Laboratories and test ranges that prove cameras, trackers and inertial units need a two-axis pan and tilt positioner. It must point a heavy payload, follow a commanded motion and report its angles. Each unit is made to order by a small firm for one customer, who expects to have it serviced for years. It is a premium product: accuracy and service count for more than price.

The maker is a precision machine shop. It can't wind motors or cut gears, and forty units a year don't pay for permanent moulds.

The positioner works in halls and outdoors in rain and dust, on floors that carry machine vibration. A stop loop must halt both axes. If power fails, the tilted payload must stay up. Pan must lock by hand for transport. The host speaks RS422 or Ethernet.

| Need | Target or limit |
|---|---|
| Volume | 40 a year |
| Payload | 150 kg, centre of mass 100 mm above its mounting face, own inertia up to 3 kg m² |
| Payload feet | two, 165 mm apart, each four M8 on a 70 mm circle round a 43 mm bore |
| Travel | pan endless, tilt ±40° |
| Speed and acceleration, both axes | 150°/s, 100°/s² |
| Position error, payload to base | 0.002° |
| Tracking error | 5 mrad |
| View, payload level | clear all round from 100 mm above the mounting face |
| Foot | within 540 x 720 mm; customers' M10 fixings in two rows 430 mm apart, pitch 65 mm |
| Height, any tilt, no payload | 800 mm |
| Circle swept by moving parts, no payload | 900 mm |
| Mass without payload | 170 kg |
| Supply | 24 V DC, about 500 W running |
| Power at the payload | 24 V, 2 A |

## Design

**What 150 kg asks of each axis**

The view sets the layout. If structure may stand no higher than 100 mm above the payload face, that face belongs near the tilt axis. I put it 2 mm above, so the load's centre is 102 mm over the axis. At 40° it asks 150 x 9.81 x 0.102 x sin 40° = 96 N m. The cradle's own weight, hung below the axis, gives a little of that back.

A counterweight 150 mm under the axis would need 150 x 0.102 / 0.15 = 102 kg, which breaks the mass limit. The tilt drive therefore carries the moment.

Pan sees no gravity on a level floor. Payload, yoke and cradle come to about 7 kg m², so 100°/s² (1.75 rad/s²) needs about 12 N m plus seal drag.

**Two arms, not one**

A single arm leaves the view open on one side. But 170 kg of load and cradle, 244 mm from the bearings, puts 407 N m on one bearing pair. A U-shaped yoke gives each side 834 N and almost no moment.

The yoke's heads are 430 mm apart inside and rise 90 mm above the axis, so 88 mm above the payload face. Between them swings an open cradle, 386 mm wide. The pan axis runs in an octagonal base below, which also houses the electronics.

**Pan: a motor on the shaft**

A frameless torque motor, 180 x 50 mm, gives 25 N m rated and 60 N m peak. It needs no gear, so it has no backlash. At 150°/s it takes 2.62 rad/s x 2.8 V s = 7.3 V, well inside 24 V.

Two 71924 bearings (120 x 165 x 22), back to back, carry weight and tipping moment. A 95 x 120 x 13 ball bearing floats below the motor and steadies the shaft's end. The shaft is hollow, 72 mm, for a slip ring. A cable loop would be cheaper, but would end the endless travel.

**Tilt: why this axis has a gear**

Acceleration adds to the 96 N m. The load counts 3 + 150 x 0.102² = 4.6 kg m², and the motor's rotor with the wave generator about 6 kg m² through the gear. That makes 19 N m more, about 115 N m in all.

A direct drive like the pan motor would need 115 / 25 x 50 = 230 mm of stack. Starting at the arm's inner face, 215 mm out, its end would sweep about 900 mm before any bearing or cover is added.

A size 32 strain wave gear, 100:1, is rated at 137 N m and fits inside the head. Its motor, 100 x 15 mm, gives 24.5 A x 0.08 N m/A x 100 x 0.7 = 137 N m. At 2500 rpm its back-EMF is 262 x 0.08 = 20.9 V. A spring-applied brake of 3.2 N m on the motor holds 320 N m at the cradle without power.

Eight M5 screws on a 40 mm circle can't be trusted to hold that by friction. Four hardened 4 mm dowels stand between them: 320 / (4 x 0.020) = 4.0 kN each, or 318 MPa in shear.

**Ends of the tilt travel**

Beyond 26° a proximity switch holds the drive to 53°/s, from which it stops in 53² / 200 = 14°, at 40°. A second switch trips drive and brake at 40.5°. At 42.5° a steel striker meets a polyurethane buffer. The cradle's lower corners pass the yoke by about 3 mm at 40°, and by under 2 mm at 42.5°. Casting tolerance and the buffer's squeeze can use that up, so the cradle's lower edges must be cut back.

**Measuring at the load**

Each axis has a 26-bit ring encoder on its output, so twist in the gear is seen. An error of 0.002° is only 1.3 µm at the tilt ring's 37.5 mm radius. Turning alone won't give that, so each unit is calibrated.

**Castings and turned pieces for forty a year**

Base, yoke and cradle are sand castings in A356. Milling the base from solid would start from 404 x 404 x 180 mm, 79 kg of aluminium. Wooden patterns suit the volume, and a core makes the yoke a closed section with 8 mm outer walls and room for leads. The base has 1° of draft outside and 1.5° inside. Sleeve seats and joint faces are milled afterwards.

Housings, sleeves and the round covers on both axes are turned from 6061. Pan shaft and trunnions are ground 42CrMo4, because bearings and nuts sit on them. The payload plate is 12 mm of 7075, since the M8 payload threads go straight into it. Panels, hatches and the base's bottom cover are laser-cut 5052 on EPDM gaskets.

**Standing on a shaking floor**

Four wire rope isolators, rated 90 kg each, stand on a 25 mm steel plate of 62 kg. Above them are 90 kg of turntable and 150 kg of load, 60 kg each. Full tilt adds 96 / (2 x 0.193) = 250 N to one, about 85 kg in all at rest. Starting or stopping tilt there at 100°/s² adds 1.75 x (3 + 150 x 0.102 x 0.53) = 19 N m, and the load's swing at full pan speed 150 x 0.066 x 2.62² x 0.64 = 43 N m. Together they bring it to about 102 kg, which is too much.

**Power and leads through the turning joint**

Drives, power board, controller, pan relay and safety relay sit on the base's floor behind three hatches. The slip ring has six 20 A ways, two for each tilt motor phase, and thirty 2 A ways. Auxiliary 24 V, fused at 4 A, takes three of these in parallel, 1.3 A each, and so does its return.

A board in the yoke's hub gives every lead a keyed plug. The tilt motor's leads go up the left arm, those of the tilt encoder and limit switches up the right. The payload's lead passes the hollow right trunnion.

**Keeping rain out**

A labyrinth with a drain and a V-ring guards the pan joint. Lip seals guard the trunnions, and O-rings the sleeves and covers. A breather levels the pressure. The bottom plate is still bare steel, and stow bracket, stow socket, striker, the screws of the last two and the payload plate's washers are only blackened; outdoors all of these need zinc or paint.

**Assembly and service**

The pan spindle is built on the bench, lowered through the top plate and set with it on the base. The yoke follows. The cradle is then held between the heads while both bearing sleeves go in from outside with their trunnions. The tilt motor is built on the bench with its brake and goes in as one unit. Hatches and covers give access to the boards and the tilt drive. The slip ring is reached only from below, with the payload taken off and the turntable lifted off its plate by four swivel lifting rings. They are pulled sideways, which plain eye bolts aren't rated for; each ring bears 300 kg in any direction, and the turntable weighs 90 kg. Their slings hang from a frame 400 mm square above the yoke, with the cradle level and the stow pin down. The rings' centres are only 8 mm outside the cradle, so slings that met at one hook would press on it. The rings sit below the centre of mass, so the hook's height above the frame must be worked out against tipping. A stand is to come with each unit, welded from 40 mm square steel tube, 500 mm high on feet 800 mm apart. The base is bolted to it through the flange's four 14 mm holes before anyone reaches under it. The pan encoder takes more work: its 176 mm dust cover can't pass the 170 mm opening in the base's floor, so the top plate must come off with the spindle.

**Check against the brief**

Some changes haven't reached the model below: stronger isolators, the cradle's cut-back edges, rust protection, lifting frame and stand. It can't be released without them.

- Payload 150 kg: met by calculation, 115 N m against 137 N m rated. Feet: met, 165 mm apart, each four M8 on 70 mm round a 43 mm bore.
- Travel: met, endless and ±40°.
- Pan speed and acceleration: met by calculation for the drive; beyond about 25° of tilt pan must stay slower until the isolators are changed.
- Tilt acceleration: met by calculation. Tilt speed: missed at 100°/s². The drive can turn at 150°/s, but 80° of travel at 100°/s² allows only √(100 x 80) = 89°/s. The end stops leave room for more: going from 53°/s at 26° to 150°/s at level takes (150² - 53²) / (2 x 26) = 379°/s². That asks 70 N m, and the load's weight at 26° another 66 N m; gear and motor bear these 136 N m in short peaks. The drive draws most near 10°: (70 + 26) N m x 2.13 rad/s / 0.7 = 292 W, with losses about 14 A. Its input limit is therefore 16 A, as 12 A would be too little; pan needs about 60 W and makes do with 12 A. But this start also rocks the base: 6.6 rad/s² x (3 + 150 x 0.102 x 0.61) = 81 N m and the weight's 66 N m put 60 + 147 / (2 x 0.193 x 9.81) = 99 kg on one isolator, which is rated 90 kg. Until stronger ones are chosen, tilt keeps to 100°/s².
- Position error 0.002° and tracking error 5 mrad: to be tested.
- View: met, 88 mm.
- Foot: met, 490 x 650 mm with both M10 rows.
- Height: met, 727 mm at full tilt and 698 mm level.
- Swept circle: met, 800 mm.
- Mass: met by estimate, 152 kg; to be weighed.
- Supply: 24 V, about 500 W running by estimate; to be tested. Short peaks reach 32 A.
- Payload power: met, 2 A, as long as the two arm sockets together take no more than about 0.6 A from the shared 4 A fuse.
- Stop loop, tilt held without power, hand lock for pan, RS422 and Ethernet: provided. The stop loop cuts torque after 0.5 s; by then both axes rest, as pan needs 2.62 x 7 / 60 = 0.31 s and tilt 2.62 x 10.6 / (280 - 96) = 0.15 s. Rain and dust: to be tested. Floor vibration: missed, as the isolators are too weak for a hard stop or full pan speed at full tilt.
- Volume: suited to 40 a year. Price: not costed.

These weak spots remain:

- Pan has no brake and would coast if power fails; the stow pin, a 10 mm pin dropped by hand into a socket on the top plate, locks it only at rest and at one angle. A relay that drops out with the supply therefore shorts the pan motor's phases, so that it brakes itself. At 150°/s that gives 7.3 / 0.4 = 18 A and 18 x 2.8 = 50 N m, and less as pan slows. It turns on by about 2.62 x 7 x 0.4 / 2.8² = 0.94 rad, or 54°; its stopping time has to be tested.
- The isolators let the base lean as the load tilts, so angles are true to the base and not to the floor. They also have little rating to spare at full tilt, and a hard stop there briefly exceeds it, as do full pan speed there and the quick start at 26°. Stronger ones must be chosen for that stop's load, still to be worked out together with the base's rocking; they may pass on more floor vibration.
- Cradle and yoke pass like shears, so the machine needs a fence whose gate is in the stop loop.
- The tilt motor's 50 A peak exceeds its slip ring ways' 40 A and its socket's 25 A and must stay short. Their makers must say how short, and the drive be set to that.
- The four dowels between output hub and trunnion have no play, and some hubs will need fitting by hand.

design.py (build123d, millimetres) builds the pieces and their assembly, and ends with product, the parts list, where each made piece names the folder of its shop programs. Part 1 of 4:

FILE: design.py
import math
from functools import cache
from typing import NamedTuple

from build123d import *


UP = (Align.CENTER, Align.CENTER, Align.MIN)
DOWN = (Align.CENTER, Align.CENTER, Align.MAX)
FLIP = Rot(X=180)
LEFT, RIGHT = SIDES = (-1, 1)
QUARTERS = (0, 90, 180, 270)

# ---------------------------------------------------------------- standards and fits
PITCH = {2: 0.4, 3: 0.5, 4: 0.7, 5: 0.8, 6: 1, 8: 1.25, 10: 1.5}  # ISO 261 coarse
TAP_DRILL = {2: 1.6, 3: 2.5, 4: 3.3, 5: 4.2, 6: 5, 8: 6.8, 10: 8.5}
CLEARANCE = {2: 2.4, 3: 3.4, 4: 4.5, 5: 5.5, 6: 6.6, 8: 9}  # ISO 273 medium
COUNTERBORE = {4: 10, 5: 10, 6: 11, 8: 14}
COUNTERSINK = 2.25  # x d, for ISO 10642
CAP_HEAD = {3: (5.5, 2.5), 4: (7, 3), 5: (8.5, 4), 6: (10, 5), 8: (13, 6)}  # ISO 4762: head, key
BUTTON_HEAD = {3: (5.7, 1.65, 2), 4: (7.6, 2.2, 2.5), 5: (9.5, 2.75, 3), 8: (14, 4.4, 5)}  # ISO 7380: head, height, key
WASHER = {5: (5.3, 10, 1), 6: (6.4, 12, 1.6), 8: (8.4, 16, 1.6)}  # ISO 7089
LARGE_WASHER = {4: (4.3, 12, 1), 6: (6.4, 18, 1.6)}  # ISO 7093
DRILL_POINT, REAM_STOCK = 140, 0.2
LEAD_IN, SEAL_LEAD = 0.5, 1  # the second where an O-ring goes in
END_PLAY = 0.5  # under a gland's flange and behind a spigot, so that only one face bears
PILOT_PLAY, WIDE_PILOT_PLAY = 0.03, 0.1  # off the spigot; the second for housings and covers
JOURNAL_GRIP = 0.01  # k5 under a bearing's inner ring
STATOR_PLAY, ROTOR_PLAY, KEYED_PLAY = 0.05, 0.03, 0.02
DOWEL_PLAY = 0.04  # where a bought dowel slips into a slot or hole
CORD, CORD_GROOVE_W, CORD_GROOVE_H = 2, 2.8, 1.5  # O-rings, squeezed by a quarter
FACE_GROOVE_W, CORD_BEND = 3, 6
DRAFT, POCKET_DRAFT = 1, 1.5


class Holes(NamedTuple):
    """A pattern of holes. Each place lies in a mouth, with its z pointing out of the metal."""
    kind: str  # drill, tap, ream, counterbore or countersink
    size: float  # the screw's size; for drill and ream, the diameter
    depth: float
    places: list
    through: bool = False
    head: float = 0  # depth of a counterbore
    fine: float = 0  # pitch of a fine thread


class DowelSlot(NamedTuple):
    """Takes the second of two dowels: close across, free along the line between them. Its place lies in the mouth, with x along that line."""
    size: float  # the dowel's
    room: float  # to either end
    depth: float
    place: Location
    through: bool = False


class Turned(NamedTuple):
    """A turned shape from its bottom upward, as steps (diameter, up to z)."""
    bottom: float
    outside: list
    inside: list
    grooves: tuple = ()  # (root diameter, from z, width)
    chamfers: tuple = ()  # (diameter, z, size) where the lead-in is larger
    rounds: tuple = ()  # (diameter, z, radius)


class Bearing(NamedTuple):
    bore: float
    outer: float
    width: float
    ball: float
    balls: int


class Motor(NamedTuple):
    outer: float
    stack: float
    gap_d: float
    bore: float
    rim: float = 3
    winding: float = 8
    air: float = 0.6
    overhang: float = 2
    slots: int = 36
    poles: int = 42
    magnet: float = 3
    hall_board: float = 0


class Key(NamedTuple):
    """DIN 6885 A, with the depths of its ways in shaft and hub."""
    length: float
    width: float
    in_shaft: float
    in_hub: float


def spaced(count, start=0):
    return [start + k * 360 / count for k in range(count)]


def around(radius, angles, z, under=False):
    """Places on a bolt circle."""
    return [Rot(Z=a) * Pos(radius, 0, z) * (FLIP if under else Location()) for a in angles]


def at(points, z, under=False):
    return [Pos(x, y, z) * (FLIP if under else Location()) for x, y in points]


def corners(x, y):
    return [(-x, -y), (x, -y), (x, y), (-x, y)]


def on_four_sides(x, y):
    return corners(x, y) + corners(y, x)


def polar(radius, angle):
    return radius * math.cos(math.radians(angle)), radius * math.sin(math.radians(angle))


def lean(height, angle=DRAFT):
    return height * math.tan(math.radians(angle))


def side_face(side, x, z=0):
    """A face across the elevation axis: its z points outward, its x upward."""
    return Plane((side * x, 0, z), x_dir=(0, 0, 1), z_dir=(side, 0, 0)).location


def front_face(x, y, z):
    return Plane((x, y, z), x_dir=(1, 0, 0), z_dir=(0, -1, 0)).location


def on(frame, places):
    return [frame * p for p in places]


def seats(holes, lift=0):
    """Where the heads of the screws in these holes bear."""
    return [p * Pos(Z=lift - holes.head) for p in holes.places]


def plan_of(holes):
    return [(p.position.X, p.position.Y) for p in holes.places]


def groove_root(d):
    return d - 2 * CORD_GROOVE_H


def cord_groove(d, z):
    return groove_root(d), z - CORD_GROOVE_W / 2, CORD_GROOVE_W


# ---------------------------------------------------------------- bottom plate and isolators
PLATE_W, PLATE_L, PLATE_T, PLATE_FRONT = 490, 650, 25, -287
PLATE_CLIP, PLATE_BEVEL = 12, 3
PLATE_ROW_X, PLATE_ROW_Y, PLATE_PITCH, PLATE_ROW_N = 215, -270, 65, 10
PLATE_INNER_X, PLATE_THIRD, PLATE_EARTH = 148, (127, -182), (-234, -208)
ISOLATOR_L, ISOLATOR_H, ISOLATOR_BAR_W, ISOLATOR_BAR_H = 122, 40, 14, 12
ISOLATOR_OFFSET, ISOLATOR_SCREW_X, ISOLATOR_RIVET = 193, 55, (5, 1)
ROPE_D, ROPE_PITCH, ROPE_LOOPS, ROPE_BULGE = 7, 11, 4, 3  # loops to each side of the middle
ISOLATOR_SCREWS = on_four_sides(ISOLATOR_SCREW_X, ISOLATOR_OFFSET)
PLATE_GRID = Holes("tap", 10, PLATE_T, at(
    [(s * PLATE_ROW_X, PLATE_ROW_Y + k * PLATE_PITCH) for s in SIDES for k in range(PLATE_ROW_N)]
    + [(s * PLATE_INNER_X, PLATE_ROW_Y + k * PLATE_PITCH) for s in SIDES for k in range(2)]
    + [(s * PLATE_THIRD[0], PLATE_THIRD[1]) for s in SIDES] + [(0, PLATE_ROW_Y)], PLATE_T), True)
PLATE_EARTH_TAP = Holes("tap", 6, PLATE_T, at([PLATE_EARTH], PLATE_T), True)
PLATE_ISOLATOR_HOLES = Holes("counterbore", 6, PLATE_T, at(ISOLATOR_SCREWS, 0, True), True, 10)

# ---------------------------------------------------------------- connector panels
PANEL_T, PANEL_R, PANEL_PLAY = 3, 3.5, 0.5
PANEL_GASKET_T, PANEL_GASKET_SET = 1, 0.8
SEAT_DEPTH = PANEL_T + PANEL_GASKET_SET
BASE_PANEL, ARM_PANEL = (215, 68), (58, 118)
BASE_PANEL_SCREWS = corners(101.5, 28.5) + [(0, -28.5), (0, 28.5)]
ARM_PANEL_SCREWS = corners(24.5, 52) + [(-24.5, 0), (24.5, 0)]
BASE_WINDOW, ARM_WINDOW, WINDOW_R = (193, 50), (40, 98), 6
WINDOW_BAY = (29, 29)  # behind the lowest connector's screws
BLUE_FLANGE, BLUE_SCREW, BLUE_BARREL, BLUE_L, BLUE_INSERT = 28, 11, 21, 16, 18.5
BLUE_POLES = 5  # for two RS422 pairs and their ground, or the stop loop's two channels and its reset
DATA_FLANGE, DATA_SCREW, DATA_BARREL, DATA_L = 25, 9.5, 18, 8
SOCKET_FLANGE_T, SOCKET_TAIL, SOCKET_TAIL_L, SOCKET_HOLE = 2, 18, 12, 18.5
BLACK_FLANGE, BLACK_FLANGE_T, BLACK_BARREL, BLACK_L = 24, 4, 16, 12
GLAND_THREAD, GLAND_PITCH, GLAND_HOLE = 16, 1.5, 16.3  # M16 x 1.5
LOCK_NUT_D, LOCK_NUT_AF, LOCK_NUT_H = GLAND_THREAD, 19, 2.8
LAMP_SLOT, LAMP_BODY = (20.4, 4), (26, 9, 8)
LAMP_WIRE, LAMP_POLES = 1.5, ((-1.25, "red rubber"), (1.25, "black rubber"))


class Panel(NamedTuple):
    size: tuple
    screws: list
    blue: list
    data: list
    black: list
    lamp: list


BASE_LAYOUT = Panel(BASE_PANEL, BASE_PANEL_SCREWS, [(-7, -1), (33, -1), (76, -15)], [(-46, -1)], [(-85, -1)], [(76, 14)])
LEFT_LAYOUT = Panel(ARM_PANEL, ARM_PANEL_SCREWS, [(0, 23)], [], [], [(0, -28)])
RIGHT_LAYOUT = Panel(ARM_PANEL, ARM_PANEL_SCREWS, [(0, -35)], [(0, 0)], [(0, 35)], [])


def flange_taps(layout):
    spots = [(x + dx, y + dy) for group, pitch in ((layout.blue, BLUE_SCREW), (layout.data, DATA_SCREW)) for x, y in group for dx, dy in corners(pitch, pitch)]
    return Holes("tap", 2, PANEL_T, at(spots, PANEL_T), True)


# ---------------------------------------------------------------- base; its z = 0 is the flange's underside
BASE_Z = PLATE_T + ISOLATOR_H
BASE_H, BASE_HALF, BASE_FLAT = 180, 179, 143  # half sizes at the top
BASE_WALL, BASE_CORNER_WALL, BASE_FLOOR, BASE_FILLET, BASE_ROOT = 8, 16, 12, 6, 3
FLANGE_HALF, FLANGE_CLIP, FLANGE_T, FLANGE_HOLE_AT = 202, 11, 20, 179
TOP_T = 12
TOP_SCREWS, TOP_BOSS_D = on_four_sides(99, 173), 20
TOP_DOWELS = [(-154, -154), (154, 154)]
FLOOR_OPENING, BOTTOM_COVER_D, BOTTOM_COVER_T, BOTTOM_SCREW_R = 170, 202, 3, 93
GASKET_T, GASKET_SET = 2, 1.6
BASE_PANEL_SEAT = front_face(0, PANEL_GASKET_SET - BASE_HALF, 64)
# Boards, fuses, drives and plugs are changed through hatches in the right, rear and left wall
HATCH, HATCH_R, HATCH_WINDOW, HATCH_WINDOW_R, HATCH_WALL = (192, 108), 10, (168, 84), 12, 13
HATCH_SCREWS = corners(90, 48) + corners(30, 48) + [(-90, 0), (90, 0)]
HATCH_SEATS = [Rot(Z=a) * front_face(0, PANEL_GASKET_SET - BASE_HALF, 84) for a in QUARTERS[1:]]
HATCH_SINKS = Holes("countersink", 3, PANEL_T, at(HATCH_SCREWS, PANEL_T), True)
EYE_Z = 129  # the four lifting rings carry the turntable without payload and bottom plate
EYE_RING, EYE_WIRE, EYE_RISE, EYE_COLLAR, EYE_COLLAR_H, EYE_SHANK = 35, 10, 28, 24, 12, 15  # swivel lifting ring M8
EYE_SEATS = [Rot(Z=45 + a) * front_face(0, -(BASE_HALF + BASE_FLAT) / math.sqrt(2) - lean(BASE_H - EYE_Z), EYE_Z) * Rot(X=-DRAFT) for a in QUARTERS]
EYE_ROLLS = (75, -75, 75, -75)

# What stands on the base's floor
DRIVE, DRIVE_SCREWS, DRIVE_AT = (56, 96, 30), corners(22, 43), [(-128, -52), (-128, 52)]
CONVERTER, CONVERTER_SCREWS, CONVERTER_AT = (76, 44, 18), [(-33, 0), (33, 0)], (-44, -126)
NETWORK, NETWORK_SCREWS, NETWORK_AT = (66, 36, 16), [(-28, 0), (28, 0)], (46, -126)
SHUNT, SHUNT_SCREWS, SHUNT_AT = (60, 28, 20), [(-25, 0), (25, 0)], (-118, 118)
RELAY, RELAY_SCREWS, RELAY_AT = (100, 24, 90), [(-45, 0), (45, 0)], (82, 122)
AZ_RELAY, AZ_RELAY_SCREWS, AZ_RELAY_AT = (60, 28, 20), [(-25, 0), (25, 0)], (-118, -118)  # shorts the azimuth motor when power fails
AZ_RELAY_SOCKETS = {"drive": (12, 7), "motor": (-12, -7), "coil": (12, -7)}
MODULE_FOOT, MODULE_EAR, MODULE_SOCKET = 3, 10, (12, 9, 6)
DRIVE_SOCKETS = {"motor": (-13, 0), "supply": (-13, 26), "control": (-13, -26), "feedback": (13, -26), "torque off": (13, 26)}
RELAY_SOCKETS = {"board": (-30, 0), "azimuth": (-10, 0), "elevation": (10, 0), "loop": (30, 0)}
CONVERTER_SOCKETS, NETWORK_SOCKETS, SHUNT_SOCKETS = {"in": (-14, 0), "out": (14, 0)}, {"line": (-12, 0), "serial": (12, 0)}, {"bus": (10, 0)}
BOARD_T, BOARD_R, BOARD_HOLE, STANDOFF_H, STANDOFF_AF, STANDOFF_STUD = 1.6, 3, 3.2, 8, 5.5, 6
CONTROLLER, CONTROLLER_AT, CONTROLLER_SCREWS = (64, 176), (128, 0), corners(27, 83) + [(-27, 0), (27, 0)]
POWER_BOARD, POWER_BOARD_AT, POWER_BOARD_SCREWS = (110, 64), (-30, 128), corners(50, 27)
CONTROLLER_PLUGS = {"data 1": (22, -67), "data 2": (22, -50), "network": (22, -35), "lamp": (22, -20), "link": (22, 13), "azimuth": (22, 29),
                    "elevation": (22, 49), "service": (22, 67), "supply": (-20, -68), "slip ring": (-20, 35)}
POWER_PLUGS = {"supply": (-48, 0), "azimuth": (8, 16), "elevation": (20, 16), "shunt": (32, 16), "converter": (-36, -24), "slip ring": (-10, -24),
               "link": (34, -24), "relay": (47, -6)}


def shifted(points, origin):
    return [(x + origin[0], y + origin[1]) for x, y in points]


MODULES = [(DRIVE_SCREWS, where) for where in DRIVE_AT] + [(CONVERTER_SCREWS, CONVERTER_AT), (NETWORK_SCREWS, NETWORK_AT), (SHUNT_SCREWS, SHUNT_AT), (RELAY_SCREWS, RELAY_AT),
           (AZ_RELAY_SCREWS, AZ_RELAY_AT)]
MODULE_SPOTS = [p for screws, where in MODULES for p in shifted(screws, where)]
STANDOFF_SPOTS = shifted(CONTROLLER_SCREWS, CONTROLLER_AT) + shifted(POWER_BOARD_SCREWS, POWER_BOARD_AT)
BASE_BOLT_HOLES = Holes("drill", 14, FLANGE_T, at(corners(FLANGE_HOLE_AT, FLANGE_HOLE_AT), 0, True), True)
BASE_ISOLATOR_HOLES = Holes("drill", CLEARANCE[6], FLANGE_T, at(ISOLATOR_SCREWS, 0, True), True)
BASE_COVER_TAPS = Holes("tap", 4, 7, around(BOTTOM_SCREW_R, spaced(8, 22.5), 0, True))
BASE_MODULE_TAPS = Holes("tap", 4, 7, at(MODULE_SPOTS, BASE_FLOOR))
BASE_STANDOFF_TAPS = Holes("tap", 3, 7.5, at(STANDOFF_SPOTS, BASE_FLOOR))
BASE_TOP_TAPS = Holes("tap", 5, 14, at(TOP_SCREWS, BASE_H))
BASE_DOWEL_HOLES = Holes("ream", 6, 10, at(TOP_DOWELS, BASE_H))
BASE_PANEL_TAPS = Holes("tap", 3, 5.5, on(BASE_PANEL_SEAT, at(BASE_PANEL_SCREWS, 0)))
BASE_HATCH_TAPS = Holes("tap", 3, 5.5, [f * p for f in HATCH_SEATS for p in at(HATCH_SCREWS, 0)])
BASE_EARTH_TAP = Holes("tap", 3, 7.5, [front_face(0, -FLANGE_HALF, FLANGE_T - 5)])
BASE_EYE_TAPS = Holes("tap", 8, 20, EYE_SEATS, True)
BASE_HOLES = (BASE_BOLT_HOLES, BASE_ISOLATOR_HOLES, BASE_COVER_TAPS, BASE_MODULE_TAPS, BASE_STANDOFF_TAPS, BASE_TOP_TAPS,
              BASE_DOWEL_HOLES, BASE_PANEL_TAPS, BASE_HATCH_TAPS, BASE_EARTH_TAP, BASE_EYE_TAPS)

# ---------------------------------------------------------------- azimuth spindle; its z = 0 is the top plate's face
DECK_Z = BASE_Z + BASE_H + TOP_T
RING_D, RING_H, NECK_D, NECK_TOP = 260, 9, 244, 22
LABYRINTH_D, LABYRINTH_FOOT, YOKE_FOOT = 240, 24, 39
AZ_BEARING = Bearing(120, 165, 22, 13.5, 28)  # 71924
LOW_BEARING = Bearing(95, 120, 13, 7.1, 29)  # 61819
AZ_MOTOR = Motor(180, 50, 136, 100, rim=8)
STATOR_BOLT_R, ROTOR_BOLT_R = 86, 54.5
HOUSING_D, LIP_D, LIP_TOP, WELL_D, AZ_SHOULDER_D, AZ_SHOULDER_H = 200, 224, 28, 212, 154, 8
AZ_BEARING_TOP, AZ_STACK_TOP, HOUSING_FOOT = 6, -63, -129
AZ_BEARING_FOOT = AZ_BEARING_TOP - 2 * AZ_BEARING.width
AZ_ROTOR_TOP = AZ_STACK_TOP + AZ_MOTOR.overhang
LOW_BEARING_FOOT = HOUSING_FOOT - LOW_BEARING.width
SHAFT_BORE, SHAFT_FOOT, SHAFT_COLLAR_D, SHAFT_FLANGE_D, SHAFT_FLANGE_FOOT, SHAFT_FLANGE_TOP = 72, -152, 134, 150, 17, 31
YOKE_PILOT_D, SHAFT_TOP, YOKE_BOLT_R, YOKE_DOWEL_ANGLE = 100, 47, 60, 0
AZ_PITCH, AZ_RELIEF, AZ_NUT_D, AZ_NUT_H = 2, 4, 142, 15  # M120 x 2
AZ_GLAND_D, AZ_GLAND_TOP, AZ_GLAND_R, WELL_FLOOR, GLAND_CORD_Z = 200, 19, 92, 12, 9
CARRIER_T, CARRIER_SPIGOT, CARRIER_STEP, CARRIER_R = 12, 5, 2, 95
CARRIER_FACE = HOUSING_FOOT - CARRIER_T
DUST_D, DUST_BORE, DUST_FOOT, DUST_FLOOR, DUST_R, DUST_NOTCH = 176, 160, -167, 5, 84, (10, 14)
AZ_SCALE_D, AZ_SCALE_BORE, AZ_SCALE_HUB, AZ_SCALE_R, SCALE_W, SCALE_WEB = 115, 92, 102, 41, 10, 4
HEAD, HEAD_GAP, HEAD_SCREW_Y, HEAD_SINK, HEAD_SOCKET = (17, 36, 16), 0.8, 14, 5, (5, 7, 2)  # encoder read head
AZ_HEAD_X, AZ_HEAD_ANGLE = AZ_SCALE_D / 2 + HEAD_GAP + HEAD[0] / 2, 180
SLIP_D, SLIP_L, SLIP_FLANGE, SLIP_FLANGE_T, SLIP_R, SLIP_CAP, SLIP_CAP_H = 56, 170, 76, 4, 33, 44, 13
SLIP_ROTOR_D, SLIP_FLATS, SLIP_TOP = 24, 18, 56
SLIP_AUX_WAYS = 3  # of 2 A, in parallel, for the auxiliary 24 V and again for its return
SLIP_POWER_PINS = SLIP_AUX_WAYS * ["AUX"] + SLIP_AUX_WAYS * ["GND"] + ["BRAKE+", "BRAKE-"]  # JST VH at both ends, a pin and a core for each way
FORK_T, FORK_R, FORK_D, FORK_SPAN, FORK_PLAY = 3, 43, 97, (-12, 23), 0.3
# The hub board stands on the shaft's end, and joins the slip ring's plugs to those of the yoke's leads
HUB_BOARD, HUB_BOARD_HOLE, HUB_BOARD_SCREWS, HUB_STANDOFF_H = (104, 92), 32, corners(30, 30), 20
HUB_PLUGS = {"ring motor": (-39, 9), "ring feedback": (0, 39), "ring signals": (0, -39), "ring power": (32, 0),
             "motor": (-39, -10), "motor sensors": (-46, 32), "left socket": (-44, -32), "lamp": (-19, -27), "stow": (-7, -27), "sync out": (8, -27), "sync in": (19, -27),
             "right socket": (44, -34), "encoder": (46, -14), "payload": (46, 4), "limit": (46, 20), "slow": (46, 34)}
HOUSING_BOLT_R, HOUSING_DOWEL_ANGLE, MOTOR_LEAD_ANGLE, MOTOR_LEAD_Z = 113, 22.5, 202.5, -57
HOUSING_CORD_D = 246  # outside the housing's screws
V_RING_GRIP, V_RING_PRESS = 1.8, 0.5  # its free bore and lip lie so far inside the shaft and the face it wipes
V_RING = [(-V_RING_GRIP, 11), (5, 11), (5, 6), (2.5, 4.5), (9, 0.5), (8.5, -V_RING_PRESS), (-V_RING_GRIP, 4)]

AZ_HOUSING = Turned(HOUSING_FOOT, [(HOUSING_D - WIDE_PILOT_PLAY, 0), (RING_D, RING_H), (NECK_D, NECK_TOP), (LIP_D, LIP_TOP)],
                    [(AZ_MOTOR.outer + STATOR_PLAY, AZ_STACK_TOP), (AZ_MOTOR.outer - 2 * AZ_MOTOR.rim, AZ_BEARING_FOOT - AZ_SHOULDER_H),
                     (AZ_SHOULDER_D, AZ_BEARING_FOOT), (AZ_BEARING.outer, WELL_FLOOR), (WELL_D, LIP_TOP)],
                    chamfers=((RING_D, RING_H, 1), (NECK_D, NECK_TOP, 1), (AZ_BEARING.outer, WELL_FLOOR, SEAL_LEAD)))
HOUSING_TAPS = Holes("tap", 6, 15, around(HOUSING_BOLT_R, spaced(8), 0, True))
HOUSING_DOWEL_HOLE = Holes("ream", 6, 8, around(HOUSING_BOLT_R, [HOUSING_DOWEL_ANGLE], 0, True))
HOUSING_GLAND_TAPS = Holes("tap", 5, 11, around(AZ_GLAND_R, spaced(8, 22.5), WELL_FLOOR))
HOUSING_CARRIER_TAPS = Holes("tap", 5, 10, around(CARRIER_R, spaced(6, 30), HOUSING_FOOT, True))
HOUSING_STATOR_TAPS = Holes("tap", 4, 11.5, around(STATOR_BOLT_R, spaced(8), AZ_STACK_TOP, True))
HOUSING_LEAD_HOLE = Holes("drill", 10, (HOUSING_D - AZ_MOTOR.outer) / 2 + AZ_MOTOR.rim + 1, [Rot(Z=MOTOR_LEAD_ANGLE) * side_face(RIGHT, HOUSING_D / 2, MOTOR_LEAD_Z)], True)
HOUSING_DRAIN = Holes("drill", 3, (NECK_D - WELL_D) / 2 + 1, [Rot(Z=112.5) * side_face(RIGHT, NECK_D / 2, WELL_FLOOR + 2)], True)  # of the labyrinth
HOUSING_HOLES = (HOUSING_TAPS, HOUSING_DOWEL_HOLE, HOUSING_GLAND_TAPS, HOUSING_CARRIER_TAPS, HOUSING_STATOR_TAPS, HOUSING_LEAD_HOLE, HOUSING_DRAIN)

AZ_THREAD = (AZ_ROTOR_TOP, AZ_BEARING_FOOT + 1 - AZ_RELIEF)
AZ_SHAFT = Turned(SHAFT_FOOT, [(AZ_SCALE_BORE - PILOT_PLAY, LOW_BEARING_FOOT + LEAD_IN), (LOW_BEARING.bore + JOURNAL_GRIP, HOUSING_FOOT),
                               (AZ_MOTOR.bore - ROTOR_PLAY, AZ_ROTOR_TOP), (AZ_BEARING.bore, AZ_BEARING_FOOT - 1), (AZ_BEARING.bore + JOURNAL_GRIP, AZ_BEARING_TOP),
                               (SHAFT_COLLAR_D, SHAFT_FLANGE_FOOT), (SHAFT_FLANGE_D, SHAFT_FLANGE_TOP), (YOKE_PILOT_D - PILOT_PLAY, SHAFT_TOP)],
                  [(SHAFT_BORE, SHAFT_TOP)], grooves=((AZ_BEARING.bore - 1.5 * AZ_PITCH, AZ_THREAD[1], AZ_RELIEF),),
                  chamfers=((AZ_BEARING.bore, AZ_ROTOR_TOP, 1.3), (YOKE_PILOT_D, SHAFT_TOP, 1)))
YOKE_BOLT_ANGLES = spaced(8, 22.5)
SHAFT_YOKE_TAPS = Holes("tap", 8, 14, around(YOKE_BOLT_R, YOKE_BOLT_ANGLES, SHAFT_FLANGE_TOP))
SHAFT_DOWEL_HOLE = Holes("ream", 8, 10, around(YOKE_BOLT_R, [YOKE_DOWEL_ANGLE], SHAFT_FLANGE_TOP))
SHAFT_FORK_TAPS = Holes("tap", 4, 8.5, around(FORK_R, spaced(2), SHAFT_TOP))
SHAFT_SCALE_TAPS = Holes("tap", 3, 7.5, around(AZ_SCALE_R, spaced(6), SHAFT_FOOT, True))
SHAFT_BOARD_TAPS = Holes("tap", 3, 7.5, at(HUB_BOARD_SCREWS, SHAFT_TOP))
SHAFT_ROTOR_TAPS = Holes("tap", 4, 8, around(ROTOR_BOLT_R, spaced(8), AZ_ROTOR_TOP, True))
SHAFT_HOLES = (SHAFT_YOKE_TAPS, SHAFT_DOWEL_HOLE, SHAFT_FORK_TAPS, SHAFT_SCALE_TAPS, SHAFT_BOARD_TAPS)

AZ_GLAND = Turned(AZ_BEARING_TOP, [(AZ_BEARING.outer - WIDE_PILOT_PLAY, WELL_FLOOR + END_PLAY), (AZ_GLAND_D, AZ_GLAND_TOP)], [(AZ_SHOULDER_D, AZ_GLAND_TOP)],
                  grooves=(cord_groove(AZ_BEARING.outer, GLAND_CORD_Z),))
AZ_GLAND_HOLES = Holes("drill", CLEARANCE[5], AZ_GLAND_TOP - WELL_FLOOR, on(Pos(Z=AZ_GLAND_TOP - WELL_FLOOR), HOUSING_GLAND_TAPS.places), True)

LOW_CARRIER = Turned(CARRIER_FACE - CARRIER_STEP, [(DUST_BORE - WIDE_PILOT_PLAY, CARRIER_FACE), (HOUSING_D, HOUSING_FOOT), (AZ_MOTOR.outer, HOUSING_FOOT + CARRIER_SPIGOT)],
                     [(LOW_BEARING.outer, HOUSING_FOOT + CARRIER_SPIGOT)])
CARRIER_BOLT_HOLES = Holes("drill", CLEARANCE[5], CARRIER_T, on(Pos(Z=-CARRIER_T), HOUSING_CARRIER_TAPS.places), True)
CARRIER_DUST_TAPS = Holes("tap", 3, 10.5, around(DUST_R, spaced(4, 15), CARRIER_FACE, True))
CARRIER_HEAD_TAPS = Holes("tap", 3, 7, at([(AZ_HEAD_X, s * HEAD_SCREW_Y) for s in SIDES], LOW_CARRIER.bottom, True))
LOW_CARRIER_HOLES = (CARRIER_BOLT_HOLES, CARRIER_DUST_TAPS, CARRIER_HEAD_TAPS)

DUST_COVER = Turned(DUST_FOOT, [(DUST_D, CARRIER_FACE)], [(SLIP_D + 0.1, DUST_FOOT + DUST_FLOOR), (DUST_BORE, CARRIER_FACE)])
DUST_BOLT_HOLES = Holes("drill", CLEARANCE[3], CARRIER_FACE - DUST_FOOT, on(Pos(Z=DUST_FOOT - CARRIER_FACE), CARRIER_DUST_TAPS.places), True)
DUST_SLIP_TAPS = Holes("tap", 3, DUST_FLOOR, around(SLIP_R, QUARTERS, DUST_FOOT, True), True)

LABYRINTH = Turned(LABYRINTH_FOOT, [(LABYRINTH_D, YOKE_FOOT)], [(LIP_D + 2, SHAFT_FLANGE_TOP), (YOKE_PILOT_D, YOKE_FOOT)])
LABYRINTH_WEB = YOKE_FOOT - SHAFT_FLANGE_TOP
LABYRINTH_HOLES = (Holes("drill", CLEARANCE[8], LABYRINTH_WEB, around(YOKE_BOLT_R, YOKE_BOLT_ANGLES + [YOKE_DOWEL_ANGLE], YOKE_FOOT), True),)

# ---------------------------------------------------------------- stow pin; its z = 0 is the body's lower end
STOW_Y, STOW_Z = -143, 290
STOW_D, STOW_NOSE_D, STOW_NOSE_H, STOW_H, STOW_FLAT = 36, 29, 15, 74, 15
STOW_BORE, STOW_BORE_H, STOW_LIFT, STOW_PLAY = 14, 70, 14, 0.05  # the bore is packed with PTFE grease
STOW_SLOT, STOW_DETENT, HANDLE_Z, GREASE_Z, GREASE_ANGLE = 6.2, 2, 19, 20, -40
PIN_D, PIN_TIP, PLUNGER_FOOT, PLUNGER_TOP, SPRING_SEAT, SPRING_POCKET = 10, -19, 1, 50, 30, 10.5
SPRING_D, SPRING_WIRE, SPRING_COILS, SPRING_FREE = 9.5, 0.9, 14, 52  # 8 N down, 17 N lifted
HANDLE_BORE, HANDLE_SEAT, HANDLE_STUD, HANDLE_REACH, KNOB_D, KNOB_L = 6, 1, 7.5, 46, 13, 9
HANDLE_D = HANDLE_BORE - 0.1  # the hardened stem sits deep in the plunger, and keeps bending off the stud
BRACKET, BRACKET_Z, BRACKET_R, BRACKET_SCREWS = (52, 58, 4), 38, 2, corners(22, 20)
STOW_SCREW_Z, STOW_DOWEL_Z = (27, 39), (19, 47)  # the dowels carry the pin's side load
SOCKET_FOOT, SOCKET_BOSS, SOCKET_FOOT_R, SOCKET_BOSS_R, SOCKET_BLEND, SOCKET_SCREW_X = (54, 22, 10), (26, 22, 21), 8, 6, 2, 19.5
SWITCH_D, SWITCH_PITCH, SWITCH_L, SWITCH_GAP = 8, 1, 55, 0.8  # M8 x 1 proximity switch
SWITCH_NUT_AF, SWITCH_NUT_H = 13, 4  # ISO 4035
SWITCH_SOCKET = (5.5, 6)  # M8 plug
STOW_SWITCH_Z, STOW_WINDOW_D, STOW_WINDOW_DEPTH = 59, 14, 10  # the switch looks through the body's back, and sees only the lifted plunger

STOW_BODY = Turned(0, [(STOW_NOSE_D, STOW_NOSE_H), (STOW_D, STOW_H)], [(STOW_BORE, STOW_BORE_H), (0, STOW_H)], chamfers=((STOW_D, STOW_H, 1.5),))
STOW_BODY_TAPS = Holes("tap", 4, STOW_FLAT - STOW_BORE / 2 + 1, [Pos(0, STOW_FLAT, z) * Rot(X=-90) for z in STOW_SCREW_Z], True)
STOW_DOWEL_HOLES = Holes("ream", 5, 4.5, [Pos(0, STOW_FLAT, z) * Rot(X=-90) for z in STOW_DOWEL_Z])
STOW_WINDOW = Holes("drill", STOW_WINDOW_D, STOW_WINDOW_DEPTH, [Pos(0, STOW_FLAT, STOW_SWITCH_Z) * Rot(X=-90)])
STOW_GREASE_TAP = Holes("tap", 3, (STOW_D - STOW_BORE) / 2 + LEAD_IN, [Rot(Z=GREASE_ANGLE) * side_face(RIGHT, STOW_D / 2, GREASE_Z)], True)
PLUNGER = Turned(PIN_TIP, [(PIN_D - STOW_PLAY, PLUNGER_FOOT), (STOW_BORE - STOW_PLAY, PLUNGER_TOP)], [(0, SPRING_SEAT), (SPRING_POCKET, PLUNGER_TOP)],
                 chamfers=((PIN_D, PIN_TIP, 1.5),))
PLUNGER_TAP = Holes("tap", 5, HANDLE_SEAT + STOW_BORE / 2, [side_face(LEFT, HANDLE_SEAT, HANDLE_Z)], True)
HANDLE = Turned(-HANDLE_STUD, [(5, 0), (HANDLE_D, HANDLE_REACH - HANDLE_SEAT - KNOB_L), (KNOB_D, HANDLE_REACH - HANDLE_SEAT)], [(0, HANDLE_REACH - HANDLE_SEAT)],
                grooves=((3.8, -1.6, 1.6),), rounds=((KNOB_D, HANDLE_REACH - HANDLE_SEAT, 4.5), (KNOB_D, HANDLE_REACH - HANDLE_SEAT - KNOB_L, 2.5)))
BRACKET_HOLES = Holes("drill", CLEARANCE[4], BRACKET[2], at(BRACKET_SCREWS, 0, True), True)
BRACKET_SINKS = Holes("countersink", 4, BRACKET[2], at([(0, z - BRACKET_Z) for z in STOW_SCREW_Z], 0, True), True)
BRACKET_DOWELS = at([(0, z - BRACKET_Z) for z in STOW_DOWEL_Z], 0, True)
BRACKET_DOWEL_HOLE = Holes("ream", STOW_DOWEL_HOLES.size, BRACKET[2], BRACKET_DOWELS[:1], True)  # the lower dowel carries more
BRACKET_DOWEL_SLOT = DowelSlot(STOW_DOWEL_HOLES.size, 0.2, BRACKET[2], BRACKET_DOWELS[1] * Rot(Z=90), True)
BRACKET_SWITCH_HOLE = Holes("drill", CLEARANCE[SWITCH_D], BRACKET[2], at([(0, STOW_SWITCH_Z - BRACKET_Z)], 0, True), True)
BRACKET_PATTERNS = (BRACKET_HOLES, BRACKET_SINKS, BRACKET_DOWEL_HOLE, BRACKET_SWITCH_HOLE)
SOCKET_SCREWS = [(s * SOCKET_SCREW_X, 0) for s in SIDES]
SOCKET_BOLT_HOLES = Holes("drill", 5.8, SOCKET_FOOT[2], at(SOCKET_SCREWS, SOCKET_FOOT[2]), True)  # ISO 273 coarse: the socket is set on the lowered pin
SOCKET_DRAIN = Holes("drill", 3, (SOCKET_FOOT[1] - PIN_D) / 2 + 1, [Pos(0, SOCKET_FOOT[1] / 2, 2.5) * Rot(X=-90)], True)
SOCKET_PIN_HOLE = Holes("ream", PIN_D, SOCKET_BOSS[2], at([(0, 0)], SOCKET_BOSS[2]), True)

# ---------------------------------------------------------------- top plate and service lead
HOSE_R, HOSE_D, HOSE_PLUG_D, HOSE_PLUG_L, HOSE_END = 167, 24, 26, 26, 231
HOSE_START, ELBOW_TAIL = 150, 18
LEAD_NOTCH_D, LEAD_NOTCH_AT = 26, polar(106, MOTOR_LEAD_ANGLE)  # the motor's lead passes here when the spindle is lowered in
TOP_BOLT_HOLES = Holes("drill", CLEARANCE[5], TOP_T, at(TOP_SCREWS, 0), True)
TOP_HOUSING_HOLES = Holes("drill", CLEARANCE[6], TOP_T, on(Pos(Z=-TOP_T), HOUSING_TAPS.places), True)
TOP_HOUSING_DOWEL = Holes("ream", 6, TOP_T, on(Pos(Z=-TOP_T), HOUSING_DOWEL_HOLE.places), True)
TOP_DOWEL_HOLE = Holes("ream", BASE_DOWEL_HOLES.size, 7, at(TOP_DOWELS[:1], -TOP_T, True))
TOP_DOWEL_SLOT = DowelSlot(BASE_DOWEL_HOLES.size, 0.3, TOP_DOWEL_HOLE.depth, Pos(*TOP_DOWELS[1], -TOP_T) * Rot(Z=45) * FLIP)
TOP_SOCKET_TAPS = Holes("tap", 5, 7.5, at(shifted(SOCKET_SCREWS, (0, STOW_Y)), 0))
TOP_HOSE_HOLE = Holes("drill", GLAND_HOLE, TOP_T, around(HOSE_R, [HOSE_START], 0), True)
TOP_HOLES = (TOP_BOLT_HOLES, TOP_HOUSING_HOLES, TOP_HOUSING_DOWEL, TOP_DOWEL_HOLE, TOP_SOCKET_TAPS, TOP_HOSE_HOLE)

# ---------------------------------------------------------------- yoke; its z = 0 is its underside
YOKE_Z = DECK_Z + YOKE_FOOT
AXIS_H = 312
ARM_IN, ARM_OUT, HEAD_OUT, ARM_HALF = 215, 302, 322, 86
HEAD_HALF, HEAD_FLAT_Y, HEAD_FLAT_Z = 90, 52, 54
BEAM_H, KNEE_X, KNEE_Z, CROTCH_X, CROTCH_Z, CROTCH_R = 82, 217, 80, 170, 123, 12
HUB_R, HUB_FLAT, HUB_BLEND = 126, 120, 20
PAD_W, PAD_H, PAD_T, PAD_SLOPE = 74, 76, 4, 40
YOKE_WALL, ARM_IN_WALL, HUB_FLOOR, HUB_ROOF, HUB_WALL, YOKE_FILLET = 8, 12, 17, 14, 10, 5
HUB_THICK_X, RIB_X, RIB_Z, RIB_T, RIB_H = (120, 150), 176, 100, 7, 14
YOKE_BOLT_SEAT, YOKE_BOLT_SEAT_D = 15, 140
HUB_COVER_D, HUB_COVER_T = 170, 4
HUB_OPENING, HUB_SPIGOT, HUB_COVER_BORE, HUB_SCREW_R = 146, 8, 134, 79
ARM_PANEL_X, ARM_PANEL_Z, ARM_PANEL_SINK = 258, 168, 1.5 + PANEL_GASKET_SET
ARM_PANEL_SEATS = [front_face(s * ARM_PANEL_X, ARM_PANEL_SINK - ARM_HALF, ARM_PANEL_Z) for s in SIDES]
BRACKET_SEAT = front_face(0, -HUB_FLAT - PAD_T, STOW_Z + BRACKET_Z - YOKE_Z)
SIGHT_X, SIGHT_PITCH = 260, 43
BUFFER_R, BUFFER_ANGLES, BUFFER_D, BUFFER_L, BUFFER_SLEEVE = 82, (59, -39), 28, 14, 14  # angles from the top toward the front
BUFFER_FOOT_D, BUFFER_FOOT_T = 27, 1.5
BREATHER_R, BREATHER_AF, BREATHER_H, BREATHER_NOSE, BREATHER_SHANK = 58, 19, 6, 13, 10
HEAD_FACES = [side_face(s, HEAD_OUT, AXIS_H) for s in SIDES]
STOP_FACE = side_face(RIGHT, ARM_IN, AXIS_H)

HUB_CORD_Z = -HUB_COVER_T - HUB_SPIGOT / 2
HUB_COVER = Turned(-HUB_COVER_T - HUB_SPIGOT, [(HUB_OPENING - WIDE_PILOT_PLAY, -HUB_COVER_T), (HUB_COVER_D, 0)], [(HUB_COVER_BORE, -HUB_COVER_T), (0, 0)],
                   grooves=(cord_groove(HUB_OPENING, HUB_CORD_Z),))
HUB_COVER_HOLES = Holes("countersink", 3, HUB_COVER_T, around(HUB_SCREW_R, spaced(2), 0), True)
HUB_COVER_JACKS = Holes("tap", 4, HUB_COVER_T, around(HUB_SCREW_R, spaced(2, 12), 0), True)  # two screws in these push the cover out

# ---------------------------------------------------------------- elevation joints; their z = 0 is a head's outer face, z points outward
AXIS_Z = YOKE_Z + AXIS_H
TILT, SLOW_ANGLE, TRAVEL, SWITCH_ANGLE, BUFFER_ANGLE = 4, 26, 40, 40.5, 42.5
CRADLE_OUT = 193
CRADLE_FACE = CRADLE_OUT - HEAD_OUT

CAP_D, SLEEVE_FLANGE, COLLAR_D, COLLAR_L = 170, 9, 85, 20
EL_BEARING = Bearing(60, 85, 13, 7.9, 24)  # 71912
SEAL_D, SEAL_OD, SEAL_W = 70, 90, 10  # DIN 3760
SLEEVE_D, SLEEVE_BORE, SLEEVE_NOSE_D, SLEEVE_WEB, SLEEVE_FLOOR, EL_SHOULDER_D = 146, 138, 100, 10, -62, 78
SLEEVE_END = ARM_IN - HEAD_OUT + LEAD_IN
EL_BEARING_TOP = -65
EL_BEARING_FOOT = EL_BEARING_TOP - 2 * EL_BEARING.width
EL_FLOAT = 1  # the left pair floats in its sleeve; the right one is clamped on a spacer this thick
TRUNNION_PILOT, PILOT_DEPTH, TRUNNION_BORE, TRUNNION_END = 60, 4, 20, -50
TRUNNION_SPIGOT = PILOT_DEPTH - END_PLAY
TRUNNION_BOLT_R, TRUNNION_DOWEL_R, HUB_BOLT_R, SLEEVE_BOLT_R = 19, 36, 22.5, 78.5
EL_PITCH, EL_RELIEF, EL_NUT_D, EL_NUT_H = 1.5, 3, 74, 14  # M60 x 1.5
EL_GLAND_D, EL_GLAND_T, EL_GLAND_R = 104, 6, 47.5
LEAD_WAY_D, LEAD_WAY_R, LEAD_WAY_ANGLES, CARRIER_WAY_R = 14, 60, (160, 180, 200), 55  # the leads' plugs pass
GROMMET_L, GROMMET_WALL, GROMMET_GRIP, GROMMET_LIP, GROMMET_LIP_T = 7, 1, 0.3, 0.8, 1
BUNG_D, BUNG_BORE, BUNG_L = 22.5, 4, 10  # round the payload lead
NOSE_CORD_Z, SLEEVE_CORD_Z, CAP_CORD_Z, COVER_CORD_Z = -101, -8, 5.5, 18
BOND_SCREW_ANGLE = 45  # from the top toward the front
HUB_FLANGE_T, HUB_SPIGOT_L, HUB_DOWEL_R = 8, 4, 14
HUB_FLANGE_TOP = TRUNNION_END + HUB_FLANGE_T
MOTOR_D, MOTOR_FLANGE_TOP, MOTOR_END, MOTOR_BEVEL, MOTOR_BOLT_R = 154, 23, 72, 8, 81
MOTOR_END_T, MOTOR_END_BORE, MOTOR_BORE_TOP = 3, 130, 60
EL_CARRIER_D, EL_CARRIER_TOP, COVER_D, COVER_END, COVER_ROUND, COVER_BOLT_R = 166, 15, 158, 35, 5, 75
EL_CARRIER_FOOT, EL_CARRIER_BORE, EL_CARRIER_ROOM, EL_CARRIER_LIP, EL_CARRIER_R, COVER_BORE, COVER_END_T = 2, 44, 128, 21, 74.5, 136, 3.5
STUB_D, STUB_BORE, STUB_FLANGE_D, STUB_COLLAR_D, STUB_COLLAR_L, STUB_END = 30, 14, 58, 35, 4, 16
EL_SCALE_D, EL_SCALE_HUB, EL_SCALE_REACH, EL_SCALE_R = 75, 40, 12, 11
EL_HEAD_X, EL_HEAD_ANGLE = EL_SCALE_D / 2 + HEAD_GAP + HEAD[0] / 2, 90
VANE_T, VANE_R, VANE_ROUND, LIMIT_R = 2, 62, 1.5, 54
VANE_LOBES = ((50, SLOW_ANGLE), (-50, SWITCH_ANGLE))  # where each switch stands, and how far its lobe reaches to either side

# The elevation drive, in the left head and its cover: strain wave gear, motor and brake
GEAR_RATIO, GEAR_D, GEAR_W, GEAR_TEETH_D, GEAR_BOLT_R, GEAR_ROOM_D = 100, 110, 14, 81.3, 50, 88  # size 32
CUP_L, CUP_WALL, CUP_BOSS_D, CUP_BOSS_T, CUP_BORE, CUP_BOLT_R, CUP_RING_T = 23.8, 1, 52, 6.8, 26, 20, 4
CUP_DOWEL_D, CUP_DOWEL_L, CUP_DOWEL_PLAY = 4, 12, 0.1  # ISO 8734; the gear is ordered with their holes reamed in its boss, and the cup ring covers them
WAVE_HUB_D, WAVE_HUB_L, WAVE_BORE, WAVE_BALL, WAVE_BALL_R, WAVE_BALLS = 31.4, 20.2, 14, 5.7, 33.3, 23
OUTPUT_T, OUTPUT_RELIEF = 10, 1  # the hub is faced to fit, and so sets the cup's length
OUTPUT_TOP = TRUNNION_END + OUTPUT_T
GEAR_SEAT = OUTPUT_TOP + CUP_L
WAVE_TOP = GEAR_SEAT + WAVE_HUB_L
GEAR_SLEEVE_TOP, GEAR_CORD_Z, GEAR_WAY_R, GEAR_WAY_ANGLES = 16, 12.5, 63.3, (170, 190)
EL_MOTOR = Motor(100, 15, 75, 62, rim=2.5, winding=6, slots=24, poles=28, hall_board=1.2)
FRONT_BEARING, REAR_BEARING = Bearing(17, 26, 5, 2.7, 13), Bearing(15, 24, 5, 2.7, 12)  # 6803 and 6802, sealed
FRONT_BEARING_FOOT, EL_STACK_FOOT, REAR_BEARING_FOOT, MOTOR_END_PLAY = 6, 18, 42.5, 0.1
FRAME_D, FRAME_FLANGE_D, FRAME_FLANGE_TOP, FRAME_TOP, FRAME_LIP, FRAME_SCREW_R, SHIELD_TOP = 112, 144, 22, 44.5, 1, 53, 49
BEARING_LIP, SHAFT_SHOULDER, ROTOR_COLLAR_D, ROTOR_COLLAR_T = 2.5, 4, 66, 3  # the first two on the diameter
STATOR_KEYWAY, STATOR_KEY_ANGLES, STATOR_KEY_L = (4.1, 1), (90, 270), 8  # two set screws reach into it
LIGHTENING_D, LIGHTENING_R, WIRE_WAY_D, WIRE_WAY_R = 14, 21, 10, 43
BRAKE_D, BRAKE_L, BRAKE_BORE, BRAKE_BOLT_R, BRAKE_SINK, BRAKE_AIR = 71, 19, 20, 31.5, 3.5, 0.1
BRAKE_DISC_D, BRAKE_DISC_T, BRAKE_DISC_Z, BRAKE_HUB_D, BRAKE_STUB_D, BRAKE_HUB_Z, HUB_PROUD = 55, 4, 2.5, 17, 10, (50, 62.3), 0.3
GEAR_KEY, BRAKE_KEY = Key(12, 5, 3, 2.3), Key(10, 3, 1.8, 1.4)
DRIVE_SOCKET_D, DRIVE_SOCKET_PITCH, DRIVE_SOCKET_L, DRIVE_SOCKET_AF, DRIVE_SOCKET_HEAD = 14, 1, 14, 16, 4
EL_ROTOR_FOOT, EL_ROTOR_TOP = EL_STACK_FOOT - EL_MOTOR.overhang, EL_STACK_FOOT + EL_MOTOR.stack + EL_MOTOR.overhang
FRAME_FLOOR = FRONT_BEARING_FOOT + FRONT_BEARING.width

SLEEVE_OUTSIDE = [(SLEEVE_NOSE_D - PILOT_PLAY, SLEEVE_FLOOR - SLEEVE_WEB), (SLEEVE_D - WIDE_PILOT_PLAY, 0), (CAP_D, SLEEVE_FLANGE)]
SLEEVE_INSIDE = [(SEAL_OD, SLEEVE_END + SEAL_W + LEAD_IN), (EL_SHOULDER_D, EL_BEARING_FOOT - EL_FLOAT), (EL_BEARING.outer, SLEEVE_FLOOR)]
SLEEVE_GROOVES = (cord_groove(SLEEVE_NOSE_D, NOSE_CORD_Z), cord_groove(SLEEVE_D, SLEEVE_CORD_Z))
SLEEVE = Turned(SLEEVE_END, SLEEVE_OUTSIDE, SLEEVE_INSIDE + [(SLEEVE_BORE, SLEEVE_FLANGE)], SLEEVE_GROOVES,
                chamfers=((CAP_D, SLEEVE_FLANGE, 1), (SLEEVE_BORE, SLEEVE_FLANGE, SEAL_LEAD)))
SLEEVE_BOLT_HOLES = Holes("counterbore", 5, SLEEVE_FLANGE, around(SLEEVE_BOLT_R, spaced(6, 30), SLEEVE_FLANGE), True, 5.5)
SLEEVE_DOWEL_HOLE = Holes("ream", 4, SLEEVE_FLANGE, around(SLEEVE_BOLT_R, [75], SLEEVE_FLANGE), True)
GEAR_SLEEVE_BOND_TAP, SLEEVE_BOND_TAP = (Holes("tap", 4, 7.5, [Rot(Z=s * BOND_SCREW_ANGLE) * side_face(RIGHT, CAP_D / 2, SLEEVE_FLANGE / 2)]) for s in SIDES)
SLEEVE_CARRIER_TAPS = Holes("tap", 4, 8, around(EL_CARRIER_R, spaced(3, 15), SLEEVE_FLANGE))
SLEEVE_GLAND_TAPS = Holes("tap", 4, 7.5, around(EL_GLAND_R, spaced(6, 30), SLEEVE_FLOOR))
SLEEVE_LEAD_HOLES = Holes("drill", LEAD_WAY_D, SLEEVE_WEB, around(LEAD_WAY_R, LEAD_WAY_ANGLES, SLEEVE_FLOOR - SLEEVE_WEB, True), True)
SLEEVE_HOLES = (SLEEVE_BOLT_HOLES, SLEEVE_DOWEL_HOLE, SLEEVE_BOND_TAP, SLEEVE_CARRIER_TAPS, SLEEVE_GLAND_TAPS, SLEEVE_LEAD_HOLES)

GEAR_SLEEVE = Turned(SLEEVE_END, SLEEVE_OUTSIDE + [(SLEEVE_D - WIDE_PILOT_PLAY, GEAR_SLEEVE_TOP)], SLEEVE_INSIDE + [(GEAR_ROOM_D, GEAR_SEAT), (GEAR_D, GEAR_SLEEVE_TOP)],
                     SLEEVE_GROOVES + (cord_groove(SLEEVE_D, GEAR_CORD_Z),), chamfers=((CAP_D, SLEEVE_FLANGE, 1),))
GEAR_SLEEVE_COVER_TAPS = Holes("tap", 4, SLEEVE_FLANGE, around(MOTOR_BOLT_R, spaced(6), SLEEVE_FLANGE), True)
GEAR_SLEEVE_SPLINE_TAPS = Holes("tap", 5, 13, around(GEAR_BOLT_R, spaced(12, 15), GEAR_SEAT))
GEAR_SLEEVE_FRAME_TAPS = Holes("tap", 5, 12, around(GEAR_WAY_R, spaced(4, 45), GEAR_SLEEVE_TOP))
GEAR_SLEEVE_LEAD_HOLES = Holes("drill", LEAD_WAY_D, GEAR_SLEEVE_TOP - SLEEVE_FLOOR + SLEEVE_WEB, around(GEAR_WAY_R, GEAR_WAY_ANGLES, GEAR_SLEEVE_TOP), True)
GEAR_SLEEVE_HOLES = (SLEEVE_BOLT_HOLES, SLEEVE_DOWEL_HOLE, GEAR_SLEEVE_BOND_TAP, GEAR_SLEEVE_COVER_TAPS, GEAR_SLEEVE_SPLINE_TAPS, GEAR_SLEEVE_FRAME_TAPS, GEAR_SLEEVE_LEAD_HOLES)

EL_THREAD = (EL_BEARING_TOP - 1 + EL_RELIEF, TRUNNION_END)
TRUNNION = Turned(CRADLE_FACE - TRUNNION_SPIGOT, [(TRUNNION_PILOT - PILOT_PLAY, CRADLE_FACE), (COLLAR_D, CRADLE_FACE + COLLAR_L), (SEAL_D, EL_BEARING_FOOT),
                                                  (EL_BEARING.bore + JOURNAL_GRIP, EL_BEARING_TOP + 1), (EL_BEARING.bore, TRUNNION_END)], [(TRUNNION_BORE, TRUNNION_END)],
                  grooves=((EL_BEARING.bore - 1.5 * EL_PITCH, EL_THREAD[0] - EL_RELIEF, EL_RELIEF),),
                  chamfers=((EL_BEARING.bore, TRUNNION_END, 1), (SEAL_D, EL_BEARING_FOOT, 1.5)))
HUB_BOLT_ANGLES, TRUNNION_DOWEL_ANGLES = spaced(4, 45), spaced(2, 90)
TRUNNION_BOLT_HOLES = Holes("counterbore", 8, TRUNNION_END - TRUNNION.bottom, around(TRUNNION_BOLT_R, QUARTERS, TRUNNION_END), True, 15)
TRUNNION_HUB_TAPS = Holes("tap", 5, 13, around(HUB_BOLT_R, HUB_BOLT_ANGLES, TRUNNION_END))
TRUNNION_HUB_DOWELS = Holes("ream", 5, 10, around(HUB_DOWEL_R, HUB_BOLT_ANGLES, TRUNNION_END))
TRUNNION_DOWEL_HOLES = Holes("ream", 6, 10, around(TRUNNION_DOWEL_R, TRUNNION_DOWEL_ANGLES, CRADLE_FACE, True))
TRUNNION_HOLES = (TRUNNION_BOLT_HOLES, TRUNNION_HUB_TAPS, TRUNNION_HUB_DOWELS, TRUNNION_DOWEL_HOLES)

EL_GLAND = Turned(EL_BEARING_TOP, [(EL_BEARING.outer - WIDE_PILOT_PLAY, SLEEVE_FLOOR + END_PLAY), (EL_GLAND_D, SLEEVE_FLOOR + EL_GLAND_T)],
                  [(EL_SHOULDER_D, SLEEVE_FLOOR + EL_GLAND_T)])
EL_GLAND_HOLES = Holes("drill", CLEARANCE[4], EL_GLAND_T, on(Pos(Z=EL_GLAND_T), SLEEVE_GLAND_TAPS.places), True)

HUB_STEPS = [(TRUNNION_BORE - PILOT_PLAY, TRUNNION_END)]
OUTPUT_PILOT_TOP = OUTPUT_TOP + HUB_SPIGOT_L
OUTPUT_HUB = Turned(TRUNNION_END - HUB_SPIGOT_L, HUB_STEPS + [(STUB_FLANGE_D, OUTPUT_TOP - OUTPUT_RELIEF), (CUP_BOSS_D, OUTPUT_TOP), (CUP_BORE - PILOT_PLAY, OUTPUT_PILOT_TOP)],
                    [(0, OUTPUT_PILOT_TOP)])
OUTPUT_BOLT_HOLES = Holes("counterbore", 5, OUTPUT_T, on(Pos(Z=OUTPUT_T), TRUNNION_HUB_TAPS.places), True, 5.5)
OUTPUT_CUP_TAPS = Holes("tap", 5, OUTPUT_T, around(CUP_BOLT_R, spaced(8, 22.5), OUTPUT_TOP), True)
OUTPUT_DOWEL_HOLES = Holes("ream", 5, 6.5, [p * FLIP for p in TRUNNION_HUB_DOWELS.places])
OUTPUT_CUP_DOWELS = Holes("ream", CUP_DOWEL_D, 6.5, around(CUP_BOLT_R, QUARTERS, OUTPUT_TOP))
OUTPUT_HOLES = (OUTPUT_BOLT_HOLES, OUTPUT_CUP_TAPS, OUTPUT_DOWEL_HOLES, OUTPUT_CUP_DOWELS)

MOTOR_SHAFT_END = BRAKE_HUB_Z[1] - HUB_PROUD
MOTOR_SHAFT = Turned(GEAR_SEAT + HUB_PROUD, [(WAVE_BORE - KEYED_PLAY, WAVE_TOP), (FRONT_BEARING.bore + JOURNAL_GRIP, FRAME_FLOOR),
                                             (FRONT_BEARING.bore + SHAFT_SHOULDER, EL_ROTOR_FOOT - ROTOR_COLLAR_T), (ROTOR_COLLAR_D, EL_ROTOR_FOOT),
                                             (EL_MOTOR.bore - ROTOR_PLAY, EL_ROTOR_TOP), (REAR_BEARING.bore + SHAFT_SHOULDER, REAR_BEARING_FOOT),
                                             (REAR_BEARING.bore + JOURNAL_GRIP, BRAKE_HUB_Z[0]), (BRAKE_STUB_D - KEYED_PLAY, MOTOR_SHAFT_END)], [(0, MOTOR_SHAFT_END)])
MOTOR_NOSE_TAP = Holes("tap", 6, 12, at([(0, 0)], MOTOR_SHAFT.bottom, True))
MOTOR_TAIL_TAP = Holes("tap", 4, 8.5, at([(0, 0)], MOTOR_SHAFT_END))
MOTOR_LIGHTENING = Holes("drill", LIGHTENING_D, EL_ROTOR_TOP - EL_ROTOR_FOOT + ROTOR_COLLAR_T, around(LIGHTENING_R, spaced(6), EL_ROTOR_TOP), True)
KEY_SEATS = [(GEAR_KEY, side_face(RIGHT, WAVE_BORE / 2 - GEAR_KEY.in_shaft, GEAR_SEAT + WAVE_HUB_L / 2)),
             (BRAKE_KEY, side_face(RIGHT, BRAKE_STUB_D / 2 - BRAKE_KEY.in_shaft, (BRAKE_HUB_Z[0] + MOTOR_SHAFT_END) / 2))]

MOTOR_FRAME = Turned(FRONT_BEARING_FOOT - FRAME_LIP, [(GEAR_D - PILOT_PLAY, GEAR_SLEEVE_TOP), (FRAME_FLANGE_D, FRAME_FLANGE_TOP), (FRAME_D, FRAME_TOP)],
                     [(FRONT_BEARING.outer - BEARING_LIP, FRONT_BEARING_FOOT), (FRONT_BEARING.outer, FRAME_FLOOR), (EL_MOTOR.outer - 2 * EL_MOTOR.rim, EL_STACK_FOOT),
                      (EL_MOTOR.outer + STATOR_PLAY, FRAME_TOP)], grooves=(cord_groove(GEAR_D, GEAR_CORD_Z),))
FRAME_FLANGE_T, SHIELD_T = FRAME_FLANGE_TOP - GEAR_SLEEVE_TOP, SHIELD_TOP - FRAME_TOP
